**Background**
Makers of switch-mode power supplies wind their own transformers. They need an ETD49 ferrite core with its bobbin, supplied unwound as a kit. The winder opens it, winds the coil, solders the wire ends to the pins, closes the kit and solders it into a circuit board.

**Goals**
- 300,000 kits a year, at no more than 2.20 euros each ex works.
- Winding space of at least 230 mm² in section.
- No air gap over 0.01 mm anywhere in the magnetic path, so that inductance repeats.
- The core pressed shut with 30 to 70 N across all tolerances.
- Closed by hand with no push over 70 N, and opened again for rewinding with simple tools and no damage.

**Constraints**
- Core to IEC 63093-6, ETD 49. Closed, it is 48.7 ±1.1 mm wide, 49.4 ±0.4 long and 16.3 ±0.4 thick, with a round centre leg of 16.3 ±0.4. Its window is at least 36.1 across and 35.4 long.
- Existing boards, 1.6 to 2.4 mm thick, have two rows of ten 1.3 mm holes at 5.0 pitch, rows 40.7 apart. Pins must show at least 1.5 mm below the board.
- Room on the board: 65 by 65 mm, and 50 mm high.
- Each pin withstands a 20 N pull (IEC 60068-2-21). A hand may push the core towards the board with 150 N.
- Use at about 100 kHz on a 400 V link, in air up to 60 °C, with about 5 W lost. At least 8 mm of creepage from pins to core.
- Insulating material rated V-0. Pins are soldered at 350 °C for 3 s.
- The maker supplies ferrites and coil formers. Its moulds may have no more than two side slides, and its assembly line has no room for curing.

---

**What the standard leaves open**

The core's outline is fixed, so my work lies in the bobbin, the way the core is held shut, and the pins. The difficult figure is the core's length. Fired ferrite scatters, and a closed pair may measure 49.0 to 49.8 mm. Whatever holds it must stay between 30 and 70 N over that 0.8 mm, so its rate can be at most 40 / 0.8 = 50 N/mm, before any other part has taken its share of the tolerance.

**Lying down or standing up**

With the winding axis upright the kit would cover less board. But the longest core is 49.8 mm, which leaves 0.2 mm of the 50 mm height for a shelf, the wire ends and the fastening. I lay the axis parallel to the board. The flanges then reach about 41.5 mm above it, and the bobbin covers 57.2 by 54.8 mm.

**Keeping the core shut**

Glue on the pole faces is cheap, but a bond line of only 0.02 mm is twice the permitted gap. It also needs curing time, and rewinding would mean breaking ferrite. Tape can be removed, but its pull depends on the winder's hand and relaxes in the heat. I choose a spring clip at each end, hooked to the bobbin.

Each clip is 301 stainless spring strip, 0.30 mm thick and 15.5 high. Two knees, 15.3 mm either side of centre, press on the back of the core. An arm runs along each side, and a window in it drops over a lug on the bobbin. The middle is flat when free and bows to a radius of 70 mm when latched. At nominal sizes I estimate a peak of 780 MPa in the latched strip, and 970 MPa while one corner is pressed home, against an elastic limit of about 1,330. The arms are also sprung inward against the bobbin's walls.

I estimate a preload of 48 N on a nominal core, and 43 to 53 N over its length tolerance. Strip of 0.38 mm, bent less, would press about as hard but be some (0.38 / 0.30)³ = 2.0 times as stiff. With core, bobbin and bends all at their limits it would give 30 to 75 N, which is 5 N too much at the top and leaves no margin at the bottom. So I take the thinner strip and bend its knees and corners further.

The wings slope back at 8 degrees, so each corner stands about 1.2 mm off the core's edge. A thumb can therefore push one corner past its lug, then the other. I estimate 37 N for each.

**A bobbin shorter than the core's window**

The two halves must stop on each other and never on plastic. The shortest standard window is 35.4 mm, so the bobbin is 35.2 over the flanges where the core straddles it. The flanges are 35.5 across, inside a window of at least 36.1. The bore is 17.3 mm at the middle and 17.6 at the mouths, which passes even a 16.7 leg.

What remains is winding space. The tube is 19.4 mm outside, with a wall of 0.9 to 1.05, and the flanges are about 1 mm thick. That gives 33.0 × 8.05 = 266 mm², less 5 in all for the short collars at the two ends. Walls of 2 mm in both places would leave 31.2 × 7.1 = 222 mm², which is too little.

Three slots start under each collar at the tube's surface and slope down through the shelf at 25 degrees. A first wire can leave there beneath the later layers.

Outside each flange, a shelf, a top plate and two side walls form a pocket 50.4 wide and 17.7 high for the back of a core half. It takes the largest core, 49.8 by 16.7, and stops the halves from turning. The plates run on to 28.6 mm from the middle, past the clip, which ends at about 26.6.

The lugs stand 0.8 mm proud of the walls, over twice the clip's thickness, so the whole strip bears on the shoulder. At 67 N on the clip that is 33.5 / (8.5 × 0.30) = 13 MPa.

**Twenty pins and their wire ends**

Under each shelf hang ten posts, 3 mm wide at 5 mm pitch, and the leads pass between them. A small fin on each post gives the lead something to turn round. Four feet hold the posts 4 mm clear of the board, which leaves bare pin for the wire wraps.

Moulding the pins in would mean loading twenty into the tool for every shot. I press them in afterwards from the reel. Each is 1.0 mm tinned phosphor bronze wire, 14.5 long: 6 in the post, 4 bare and 4.5 below the feet. A plain 1.00 shank in a 0.99 hole is a light grip that moulding scatter could cancel, so I call for a straight knurl, 1.15 over its crests, on 4.5 mm of the buried length. It is drawn plain.

The pin pattern looks the same from both ends. One top plate therefore has a shallow recess and a chamfered corner, to tell the winder which way round the bobbin is.

**Materials and tooling**

The core is manganese-zinc ferrite, which suits 100 kHz. Powder is pressed along the legs, so nothing may undercut that direction, and the long edges are broken by 0.5 mm against chipping. After firing, the three pole faces are ground in one pass, which puts them in one plane.

For the bobbin I weigh phenolic against glass-filled PBT. Phenolic stands hotter soldering, but it cures in the mould and its scrap cannot be remelted. PBT of this kind is rated for 350 °C for 3.5 s, enough for the 3 s asked, and the price decides for it. The grade is PBT-GF30 V0.

The mould has an upper and a lower half and two end slides, which is all the toolroom allows. The slides form the bore, the pockets and the ramps of the lugs. Each lug's shoulder lies in the plane of the flange's inner face, so the main halves form it and no third slide is needed. Draft is 0.5 degree.

The clips are stamped in a progressive die and folded, with inner bend radii of four thicknesses. Wire and strip are bought in.

**Putting it together**

The pins go in from below to the floors of their holes. A core half slides in from each end until ferrite meets ferrite. With the far half backed up, the near clip snaps on, then the far one. A small blade lifts an arm off its lug to open the kit.

**Check against the brief**

- Price: not costed. The one-piece PBT bobbin, pressed ferrite, stamped clips and reel-fed pins serve it. Their cost against 2.20 euros, and the machine time for 300,000 kits with 6 million pins a year, have to be worked out before release.
- Winding space: met, about 261 mm² against 230.
- Air gap: to be tested through the inductance. The halves meet on ground faces, and the bobbin as drawn is 0.2 mm shorter than the shortest window.
- Clamping force: to be tested. The 0.30 mm strip takes about half of the 45 N spread that 0.38 mm would have, so with core, bobbin and bends all at their limits I estimate 37 to 61 N. Strip bought to ±0.01 mm shifts the force by another 10%, which makes 37 × 0.9 = 33 N to 61 × 1.1 = 67 N. The force is to be measured on the shortest and longest cores, and again after several latchings, since thinner strip is stressed higher and may take a set.
- Closing by hand: to be tested; 37 N estimated with one corner at a time. Both at once would take 42 N each, or 84 N together, which is over the limit.
- Opening without damage: to be tested; nothing is glued.
- Standard core: met at the drawn sizes, at both ends of the core's tolerance. In the shortest window only 0.2 mm is left for scatter in the bobbin's length, so the moulding has to be gauged.
- Board pattern: met. The rows of ten have 5.0 pitch and stand 40.7 apart, with 1.0 mm pins for the 1.3 mm holes. Pins show 4.5 − 2.4 = 2.1 mm below the thickest board, against 1.5.
- Room: met, 57.2 by 54.8 by about 41.5 mm, within 65 by 65 by 50.
- Pin pull: to be tested. I estimate 35 N for the thinnest pin in the widest hole.
- Push of 150 N: to be tested. The leg meets the bore before the back meets the shelf, so the tube bends as a beam between the flanges: 150 × 33 / 4 = 1,240 N·mm on a section modulus of 264 mm³, or 4.7 MPa. The melt enters through a gate at each pin rail and joins at just that place. The sum also takes the tube as staying round: the local bending of its 1.05 mm wall under the legs has to be worked out against the strength of that joint. If it is too high, the shelf must come up to catch the backs first.
- Creepage: met. The path up a post and over the shelf's edge is 9.3 + 2.4 = 11.7 mm, against 8.
- Heat: to be tested. At an estimated 8 K/W, 5 W adds 40 K, so about 100 °C.
- V-0: not shown yet. The grade is sold as V-0, but a rating holds only from a stated thickness up, and its listing has to cover the tube's 0.9 mm. Soldering: to be tested; hotter dipping would need a phenolic bobbin.
- Two slides, no curing: met.

One more point stays open. The backs stand 0.5 mm off the flanges, so the core pair can shift that far either way against its springs. Where there is vibration, the winder has to fix it with dabs of silicone rubber between the outer legs and the top plates, which a blade can cut; varnish would bond the ferrite for good. Instructions that say so have still to be written and packed with the kit, and buyers asked whether they accept this step; the silicone is the winder's own and no part of the kit.

design.py (build123d, millimetres) builds the pieces and their assembly, and ends with product, the parts list, where each made piece names the folder of its shop programs. Its other words: bodies: what moves as one, the first standing still; joins: how the copies of a body hold; flexible: thin and springy; order: each copy with the way it comes from, and how far; part_of: the larger machine; yearly: how many are made in a year; spec: the ratings, loads, sizes and flows of such a product; tools: tool points with their payload.

FILE: design.py
"""ETD49 transformer kit: two ferrite halves, clipped into a horizontal 20-pin bobbin."""
from math import radians, tan

from build123d import *


# Core half: ETD core 49 (IEC 63093-6); the centre leg has no gap
CORE_W, CORE_L = 49, 24.7
CORE_T = 16.3  # also the centre leg's diameter
CORE_SPAN = 37  # across the hollow faces of the outer legs
LEG_L = 18.1
CORE_EDGE = 0.5

# Bobbin: ETD bobbin 49. Sizes in _Y count from its middle, sizes in _Z from the tube's axis
DRAFT = 0.5
SLOPE = tan(radians(DRAFT))
BLEND = 0.3
BORE_D = 17.3  # at the middle; 17.6 at the mouths
LEAD_IN = 0.4  # for core and clip, at the bore's mouths and the walls' ends
TUBE_D = 19.4
COLLAR_D, COLLAR_Y = 21.2, 13.7
FLANGE_D = 35.5
FACE_Y = 16.5  # inner face of a flange
POCKET_Y = 17.6  # 35.2 over the flanges enters the shortest standard window
MOUTH_D = BORE_D + 2 * POCKET_Y * SLOPE
END_Y = 28.6
POCKET_W, POCKET_H = 50.4, 17.7
WALL_T = 1.4
WALL_L = 7.5
WALL_X = POCKET_W / 2 + WALL_T
LUG_H, LUG_PROUD = 8.5, 0.8
LUG_LAND, LUG_L = 0.8, 2.9  # a lead-in of 28 degrees
PLATE_W, PLATE_T, PLATE_R = 54.4, 2.4, 2
PLATE_Z = POCKET_H / 2 + PLATE_T
CREST_Y, SEAM_STEP = 18, 0.15  # back of the flange above the plate, and the seam in line with it
NOTCH_W = 10.2
RIB_T, RIB_H, RIB_L = 1.4, 5, 5.4
KEY_W, KEY_STEP, KEY_DEEP, KEY_CHAMFER = 39, 0.5, 1, 1.5  # hollow recess and corner that mark the far end
RAIL_W, RAIL_H, RAIL_R = 54.8, 15.7, 1.2
CHEEK_T = 2.4
FOOT_Z = -POCKET_H / 2 - RAIL_H
FOOT_L, HEEL_Y = 3, 21.5
STANDOFF = 4
POST_Z = FOOT_Z + STANDOFF
POST_W, POST_L, POST_R = 3, 6.1, 0.8
POST_H = RAIL_H - STANDOFF - PLATE_T / 2
WEB_T = 2.5  # ties an end post to its cheek
LEAD_SLOTS, LEAD_W = 3, 1.8  # under each collar
RAMP_Z, RAMP_L = -8.2, 6.5  # their floors slope from the tube to the underside of the shelf
FIN_W, FIN_H, FIN_L, END_FIN_INSET = 1.5, 3.7, 3, 0.8

# Pins: the metric footprint of a horizontal 20-pin ETD49 former, 5.00 by 40.7; formers on the 5.08 grid are another type
PINS_IN_ROW, PIN_PITCH, ROW_SPACING = 10, 5, 40.7
PIN_D, PIN_POINT = 1, 0.2  # over the plating
PIN_OUT = 4.5  # below the feet
PIN_GRIP, PIN_TIGHT = 6, 0.01  # depth of the moulded hole, and the plain shank's interference in it
PIN_MOUTH = 0.2  # countersink of the hole
# The plain end enters first; behind it a straight knurl, 0.16 over the hole at its crests, grips up to the mouth; drawn plain
KNURL_L, KNURL_D, KNURL_PITCH = 4.5, 1.15, 0.4
PIN_L = PIN_OUT + STANDOFF + PIN_GRIP
PIN_XS = [(i - (PINS_IN_ROW - 1) / 2) * PIN_PITCH for i in range(PINS_IN_ROW)]
AXIS_HEIGHT = PIN_OUT - FOOT_Z

# Clip, as fitted. Sizes in _Y count from the back of the core
CLIP_H = 15.5
CLIP_T = 0.3  # strip bought to 0.01 either way
BEND_R = 4 * CLIP_T
ARCH_R, ARCH_ANGLE = 70, 24  # the middle stands off the core between two knees
KNEE_X, WING_ANGLE = 15.3, 8
KNEE_BITE = 0.05  # the knees are drawn into the core that they press
ARM_PLAY, ARM_TOE = 0.35, 2  # an arm clears the wall at its corner and leans in to lie on it at the lug
KNEE_Y = KNEE_BITE - CLIP_T / 2
ARCH_Y = KNEE_Y - KNEE_X * tan(radians(ARCH_ANGLE / 2))
# Free, the middle is flat and the arms toe in by 0.5 degree, 53.0 apart at the catches against 53.2 over the walls;
# latching bows the middle and presses the core with 48 N (43 to 53 over its length tolerance)
ARCH_FREE, CORNER_FREE = -ARCH_ANGLE, 10.5
ARM_X = WALL_X + ARM_PLAY + CLIP_T / 2
CORNER_Y = KNEE_Y - (ARM_X - KNEE_X) * tan(radians(WING_ANGLE))
CATCH_Y = CORE_L - FACE_Y  # the window's edge lies on the lug's shoulder
TIP_Y, TIP_R = CATCH_Y + 1.5, 0.8
WINDOW_L, WINDOW_H, WINDOW_R = 2.6, 10.4, 0.2
CLIP_HOLE_D, CLIP_HOLE_PITCH = 2.3, 13
CLIP_DROP = (WINDOW_H - LUG_H) / 2 - WINDOW_R  # it hangs on the lugs


def station(y):
    """A plane across the tube, y from the middle, facing the near end."""
    return Plane.XZ.offset(y)


SIDE = Plane(origin=(0, 0, 0), x_dir=(0, -1, 0), z_dir=(-1, 0, 0))  # side view of the near end
STANDING, HANGING = (Align.CENTER, Align.MIN), (Align.CENTER, Align.MAX)


def make_core_half():
    """Origin: middle of the ground face of the centre leg; the back lies toward -y."""
    with BuildPart() as core:
        with BuildSketch(station(0)) as legs:
            Rectangle(CORE_W, CORE_T)
            Circle(CORE_SPAN / 2, mode=Mode.SUBTRACT)
            chamfer(legs.vertices(), CORE_EDGE)
            Circle(CORE_T / 2)
        extrude(amount=LEG_L)
        with BuildSketch(station(LEG_L)) as back:
            Rectangle(CORE_W, CORE_T)
            chamfer(back.vertices(), CORE_EDGE)
        extrude(amount=CORE_L - LEG_L)
    return core.part


def pin_rail():
    """Shelf, cheeks and feet of the near end, with its comb of pin posts and wire slots."""
    with BuildPart() as post:
        with BuildSketch():
            RectangleRounded(POST_W, POST_L, POST_R, align=HANGING)
        extrude(amount=POST_H)
        draft(post.faces().filter_by(Axis.Z, reverse=True), Plane.XY.offset(POST_H), -DRAFT)
    with BuildPart() as rail:
        with BuildSketch(station(FACE_Y)) as channel:
            with Locations((0, FOOT_Z)):
                Trapezoid(RAIL_W, 2 * RAIL_H, 90 - DRAFT, rotation=180)
            with Locations((0, FOOT_Z - PLATE_T)):
                Trapezoid(RAIL_W - 2 * CHEEK_T, 2 * RAIL_H, 90 - DRAFT, mode=Mode.SUBTRACT)
            fillet(channel.vertices().group_by(Axis.Y)[-2], RAIL_R / 2)
            fillet(channel.vertices().group_by(Axis.Y)[-1], RAIL_R)
        extrude(amount=END_Y - FACE_Y)
        draft(rail.faces().filter_by(Axis.Y, reverse=True), station(FACE_Y), DRAFT)
        fillet(rail.edges().group_by(Axis.Y)[0], BLEND)
        # Posts; a web ties each end post to its cheek
        with Locations([(x, -FACE_Y, POST_Z) for x in PIN_XS]):
            add(post.part)
        with BuildSketch(SIDE.offset(PIN_XS[0] - POST_W), SIDE.offset(PIN_XS[-1])):
            with Locations((FACE_Y + WEB_T / 2, POST_Z + POST_H / 2)):
                Trapezoid(WEB_T, POST_H, 90 - DRAFT, rotation=180)
        extrude(amount=POST_W)
        # Feet
        with BuildSketch(SIDE):
            Polygon((0, 0), (0, POST_Z), (HEEL_Y, POST_Z), (END_Y - FOOT_L, FOOT_Z), (2 * END_Y, FOOT_Z), (2 * END_Y, 0), align=None)
        extrude(amount=RAIL_W, both=True, mode=Mode.INTERSECT)
        # Fins, round which the leads are dressed
        end_fin = PIN_XS[-1] - END_FIN_INSET
        with BuildSketch(station(HEEL_Y)):
            with Locations([(x, POST_Z) for x in (-end_fin, *PIN_XS[1:-1], end_fin)]):
                Rectangle(FIN_W, FIN_H - FIN_W / 2, align=STANDING)
                with Locations((0, FIN_H - FIN_W / 2)):
                    Circle(FIN_W / 2)
        extrude(amount=FACE_Y + POST_L + FIN_L - HEEL_Y)
        fillet(rail.edges(Select.LAST).group_by(Axis.Y)[0], BLEND)
        # Pin holes
        with BuildSketch(Plane.XY.offset(POST_Z)):
            with Locations([(x, -ROW_SPACING / 2) for x in PIN_XS]):
                Circle((PIN_D - PIN_TIGHT) / 2)
        extrude(amount=PIN_GRIP, mode=Mode.SUBTRACT)
        chamfer(rail.edges(Select.LAST).filter_by(GeomType.CIRCLE).group_by(Axis.Z)[0], PIN_MOUTH)
    return rail.part


def pocket_flange():
    """The near flange between shelf and top plate, countersunk for the centre leg; the outer legs pass beside it."""
    with BuildPart() as flange:
        with BuildSketch(station(FACE_Y)):
            Circle(FLANGE_D / 2)
            Rectangle(PLATE_W, POCKET_H + PLATE_T, mode=Mode.INTERSECT)
        extrude(amount=POCKET_Y - FACE_Y)
        with BuildSketch(station(POCKET_Y)):
            Circle(MOUTH_D / 2 + LEAD_IN)
        extrude(amount=-2 * LEAD_IN, taper=45, mode=Mode.SUBTRACT)
    return flange.part


def flange_crest():
    """The two horns of the near flange above the top plate, each braced by a rib."""
    root = PLATE_Z - SEAM_STEP
    with BuildPart() as crest:
        with BuildSketch(station(FACE_Y)):
            Circle(FLANGE_D / 2)
            with Locations((NOTCH_W / 2, root)):
                Rectangle(FLANGE_D, FLANGE_D, align=Align.MIN, mode=Mode.INTERSECT)
        extrude(amount=CREST_Y - FACE_Y)
        with BuildSketch(SIDE.offset(-NOTCH_W / 2)):
            Polygon((CREST_Y, root), (CREST_Y + RIB_L, root), (CREST_Y, root + RIB_H), align=None)
        extrude(amount=-RIB_T)
        draft(crest.faces().filter_by(Axis.X) + crest.faces().filter_by(Axis.Y), Plane.XY.offset(root), DRAFT)
        fillet(crest.edges().filter_by(GeomType.LINE).filter_by(Plane.XY, reverse=True).sort_by(Axis.Y)[:2], BLEND)
        fillet([crest.edges().filter_by(GeomType.ELLIPSE).sort_by(Axis.Y)[-1],
                crest.edges().sort_by_distance((NOTCH_W / 2, -FACE_Y, root + RIB_H / 2))[0]], BLEND)
        mirror(about=Plane.YZ)
    return crest.part


def make_bobbin():
    """Origin: middle of the tube, whose axis is y."""
    rail, flange, crest = pin_rail(), pocket_flange(), flange_crest()
    with BuildPart() as bobbin:
        # Side walls and top plate of the near pocket
        with BuildSketch(station(FACE_Y)):
            with GridLocations(POCKET_W + WALL_T, 0, 2, 1):
                Rectangle(WALL_T, POCKET_H + PLATE_T)
        extrude(amount=WALL_L)
        with BuildSketch(SIDE):
            Polygon((FACE_Y, POCKET_H / 2), (END_Y, POCKET_H / 2 + (END_Y - FACE_Y) * SLOPE), (END_Y, PLATE_Z),
                    (CREST_Y, PLATE_Z), (CREST_Y, PLATE_Z - SEAM_STEP), (FACE_Y, PLATE_Z - SEAM_STEP), align=None)
        extrude(amount=PLATE_W / 2, both=True)
        draft(bobbin.faces().filter_by(Axis.X).sort_by(Axis.X)[1:-1], station(FACE_Y), DRAFT)
        wall_ends = bobbin.edges().filter_by_position(Axis.Y, -FACE_Y - WALL_L - BLEND, -FACE_Y - WALL_L + BLEND)
        chamfer(wall_ends.sort_by(SortBy.LENGTH)[-4:], LEAD_IN)
        # Lugs: a ramp toward the end, a square shoulder toward the middle
        with BuildSketch():
            with Locations((WALL_X, -FACE_Y)):
                Polygon((-BLEND, 0), (-BLEND, -LUG_L), (LUG_PROUD, -LUG_LAND), (LUG_PROUD, 0), align=None)
            mirror(about=Plane.YZ)
        extrude(amount=LUG_H / 2, both=True)
        add([rail, flange, crest])
        # Draft on the inner face, both ways from the axis
        with BuildSketch(SIDE):
            rim = FACE_Y + FLANGE_D * SLOPE
            Polygon((0, -FLANGE_D), (rim, -FLANGE_D), (FACE_Y, 0), (rim, FLANGE_D), (0, FLANGE_D), align=None)
        extrude(amount=RAIL_W, both=True, mode=Mode.SUBTRACT)
        # Collar, slotted below for the first leads; the slots run on through the shelf and out between the posts
        with BuildSketch(station(COLLAR_Y)):
            Circle(COLLAR_D / 2)
        extrude(amount=(FACE_Y + POCKET_Y) / 2 - COLLAR_Y)
        fillet(bobbin.edges().group_by(Axis.Y)[-1].filter_by(GeomType.CIRCLE), BLEND)
        with BuildSketch(*[SIDE.offset((i - (LEAD_SLOTS - 1) / 2) * PIN_PITCH) for i in range(LEAD_SLOTS)]):
            Polygon((COLLAR_Y, RAMP_Z), (COLLAR_Y, -PLATE_Z), (COLLAR_Y + RAMP_L, -PLATE_Z), align=None)
        extrude(amount=LEAD_W / 2, both=True, mode=Mode.SUBTRACT)
        # Half of the tube
        with BuildSketch(station(0)):
            Circle(TUBE_D / 2)
        extrude(amount=(FACE_Y + POCKET_Y) / 2)
        for root in ((0, -FACE_Y, COLLAR_D / 2), (0, -COLLAR_Y, TUBE_D / 2)):
            fillet(bobbin.edges().sort_by_distance(root)[0], BLEND)
        with BuildSketch(station(POCKET_Y)):
            Circle(MOUTH_D / 2)
        extrude(amount=-POCKET_Y, taper=DRAFT, mode=Mode.SUBTRACT)
        mirror(about=Plane.XZ)
        # Corners of the plates, and the marks of the far end
        corners = bobbin.edges().filter_by(Axis.Z).filter_by(lambda e: abs(e.center().Y) > END_Y - BLEND)
        fillet(corners.sort_by_distance((PLATE_W / 2, END_Y, PLATE_Z))[1:], PLATE_R)
        chamfer(bobbin.edges().filter_by(Axis.Z).sort_by_distance((PLATE_W / 2, END_Y, PLATE_Z))[0], KEY_CHAMFER)
        with BuildSketch():
            with BuildLine():
                hollow = ThreePointArc((-KEY_W / 2, END_Y - KEY_STEP), (0, END_Y - KEY_DEEP), (KEY_W / 2, END_Y - KEY_STEP))
                Polyline(hollow @ 1, (KEY_W / 2 + KEY_STEP, END_Y), (-KEY_W / 2 - KEY_STEP, END_Y), hollow @ 0)
            make_face()
        extrude(amount=PLATE_Z, mode=Mode.SUBTRACT)
    return bobbin.part


def make_spring_clip():
    """Origin: on the back of the core, midway between the knees; the arms point to +y."""
    side = [(KNEE_X, KNEE_Y), (ARM_X, CORNER_Y), (ARM_X - (TIP_Y - CORNER_Y) * tan(radians(ARM_TOE)), TIP_Y)]
    radii = [r + CLIP_T / 2 for r in (BEND_R, BEND_R, ARCH_R, BEND_R, BEND_R)]
    with BuildPart() as clip:
        with BuildSketch():
            with BuildLine():
                FilletPolyline([(-x, y) for x, y in reversed(side)] + [(0, ARCH_Y)] + side, radius=radii)
            trace(line_width=CLIP_T)
        extrude(amount=CLIP_H / 2, both=True)
        fillet(clip.edges().filter_by(Plane.XY).group_by(Axis.Y)[-1], TIP_R)
        with BuildSketch(Plane.YZ):
            with Locations((CATCH_Y - WINDOW_L / 2, 0)):
                RectangleRounded(WINDOW_L, WINDOW_H, WINDOW_R)
        extrude(amount=RAIL_W, both=True, mode=Mode.SUBTRACT)
        with Locations(Plane.XZ), GridLocations(CLIP_HOLE_PITCH, 0, 2, 1):
            Hole(CLIP_HOLE_D / 2)
    return clip.part


def make_pin():
    """Origin: the tip that enters the board."""
    with BuildPart() as pin:
        Cylinder(PIN_D / 2, PIN_L, align=(Align.CENTER, Align.CENTER, Align.MIN))
        chamfer(pin.edges().filter_by(GeomType.CIRCLE), PIN_POINT)
    return pin.part


if __name__ == "__main__":
    bobbin, core_half, clip, pin = make_bobbin(), make_core_half(), make_spring_clip(), make_pin()
    assembly = Compound(children=[
        Location((0, 0, AXIS_HEIGHT)) * bobbin,  # Bobbin-1
        Location((0, 0, AXIS_HEIGHT)) * core_half,  # Core half-1
        Location((0, 0, AXIS_HEIGHT), (0, 0, 180)) * core_half,  # Core half-2
        Location((0, -CORE_L, AXIS_HEIGHT - CLIP_DROP)) * clip,  # Spring clip-1
        Location((0, CORE_L, AXIS_HEIGHT - CLIP_DROP), (0, 0, 180)) * clip,  # Spring clip-2
        *[Location((x, s * ROW_SPACING / 2, 0)) * pin for s in (-1, 1) for x in PIN_XS],  # Pin
    ])

PINS = [f"Pin-{i + 1}" for i in range(2 * PINS_IN_ROW)]
product = {
    "name": "ETD49 ferrite core set with 20-pin bobbin",
    "yearly": 300000,
    "pieces": {
        "Bobbin": {"folder": "bobbin", "material": "PBT-GF30 V0", "finish": "black plastic"},
        "Core half": {"folder": "core_half", "material": "ceramic ferrite MnZn", "finish": "#55574d ferrite"},
        "Spring clip": {"folder": "spring_clip", "material": "stainless spring steel 301", "finish": "stainless steel", "flexible": True},
        "Pin": {"folder": "pin", "material": "phosphor bronze", "finish": "tin"},  # from plated wire
    },
    "part_of": "switch-mode power supply",
    "bodies": {"frame": ["Bobbin-1"]},
    "joins": [
        *[[name, "Bobbin-1", "press"] for name in PINS],
        # The core halves have no join: shut in the pockets, they are pressed together by the clips
        ["Spring clip-1", "Bobbin-1", "snap"],
        ["Spring clip-2", "Bobbin-1", "snap"],
    ],
    "order": [
        {"put": ["Bobbin-1"]},
        {"put": PINS, "from": [0, 0, -1], "travel": PIN_L},
        {"put": ["Core half-1"], "from": [0, -1, 0], "travel": 30},
        {"put": ["Core half-2"], "from": [0, 1, 0], "travel": 30},
        {"put": ["Spring clip-1"], "from": [0, -1, 0], "travel": 45},
        {"put": ["Spring clip-2"], "from": [0, 1, 0], "travel": 45},
    ],
    "spec": {
        "size": [RAIL_W, 2 * END_Y, 46],
        "grams": 150,
        "mates": [["Core half-1", "ETD core 49"], ["Core half-2", "ETD core 49"], ["Bobbin-1", "ETD bobbin 49"],
                  ["Pin-1", "through-hole board footprint"]],
        "swap": {"pull": [0, 0, 1], "grip": "Bobbin-1", "release": "unsolder", "live": False, "tools": True},
        # The kit is sold bare: these hold with a usual winding; the current is that of one pin
        "volts": 400, "amps": 5, "hz": 100000, "watts_lost": 5, "cooling": "AN", "ip": 0,
        "loads": [{"on": "Spring clip-1", "newtons": 80, "way": [0, -1, 0]},  # proof load of the lugs; the preload is 67 at the tightest fit
                  {"on": "Core half-1", "newtons": 150, "way": [0, 0, -1]},  # a hand pushes it into the board
                  {"on": "Pin-1", "newtons": 20, "way": [0, 0, -1]}],  # pull test of IEC 60068-2-21
    },
}
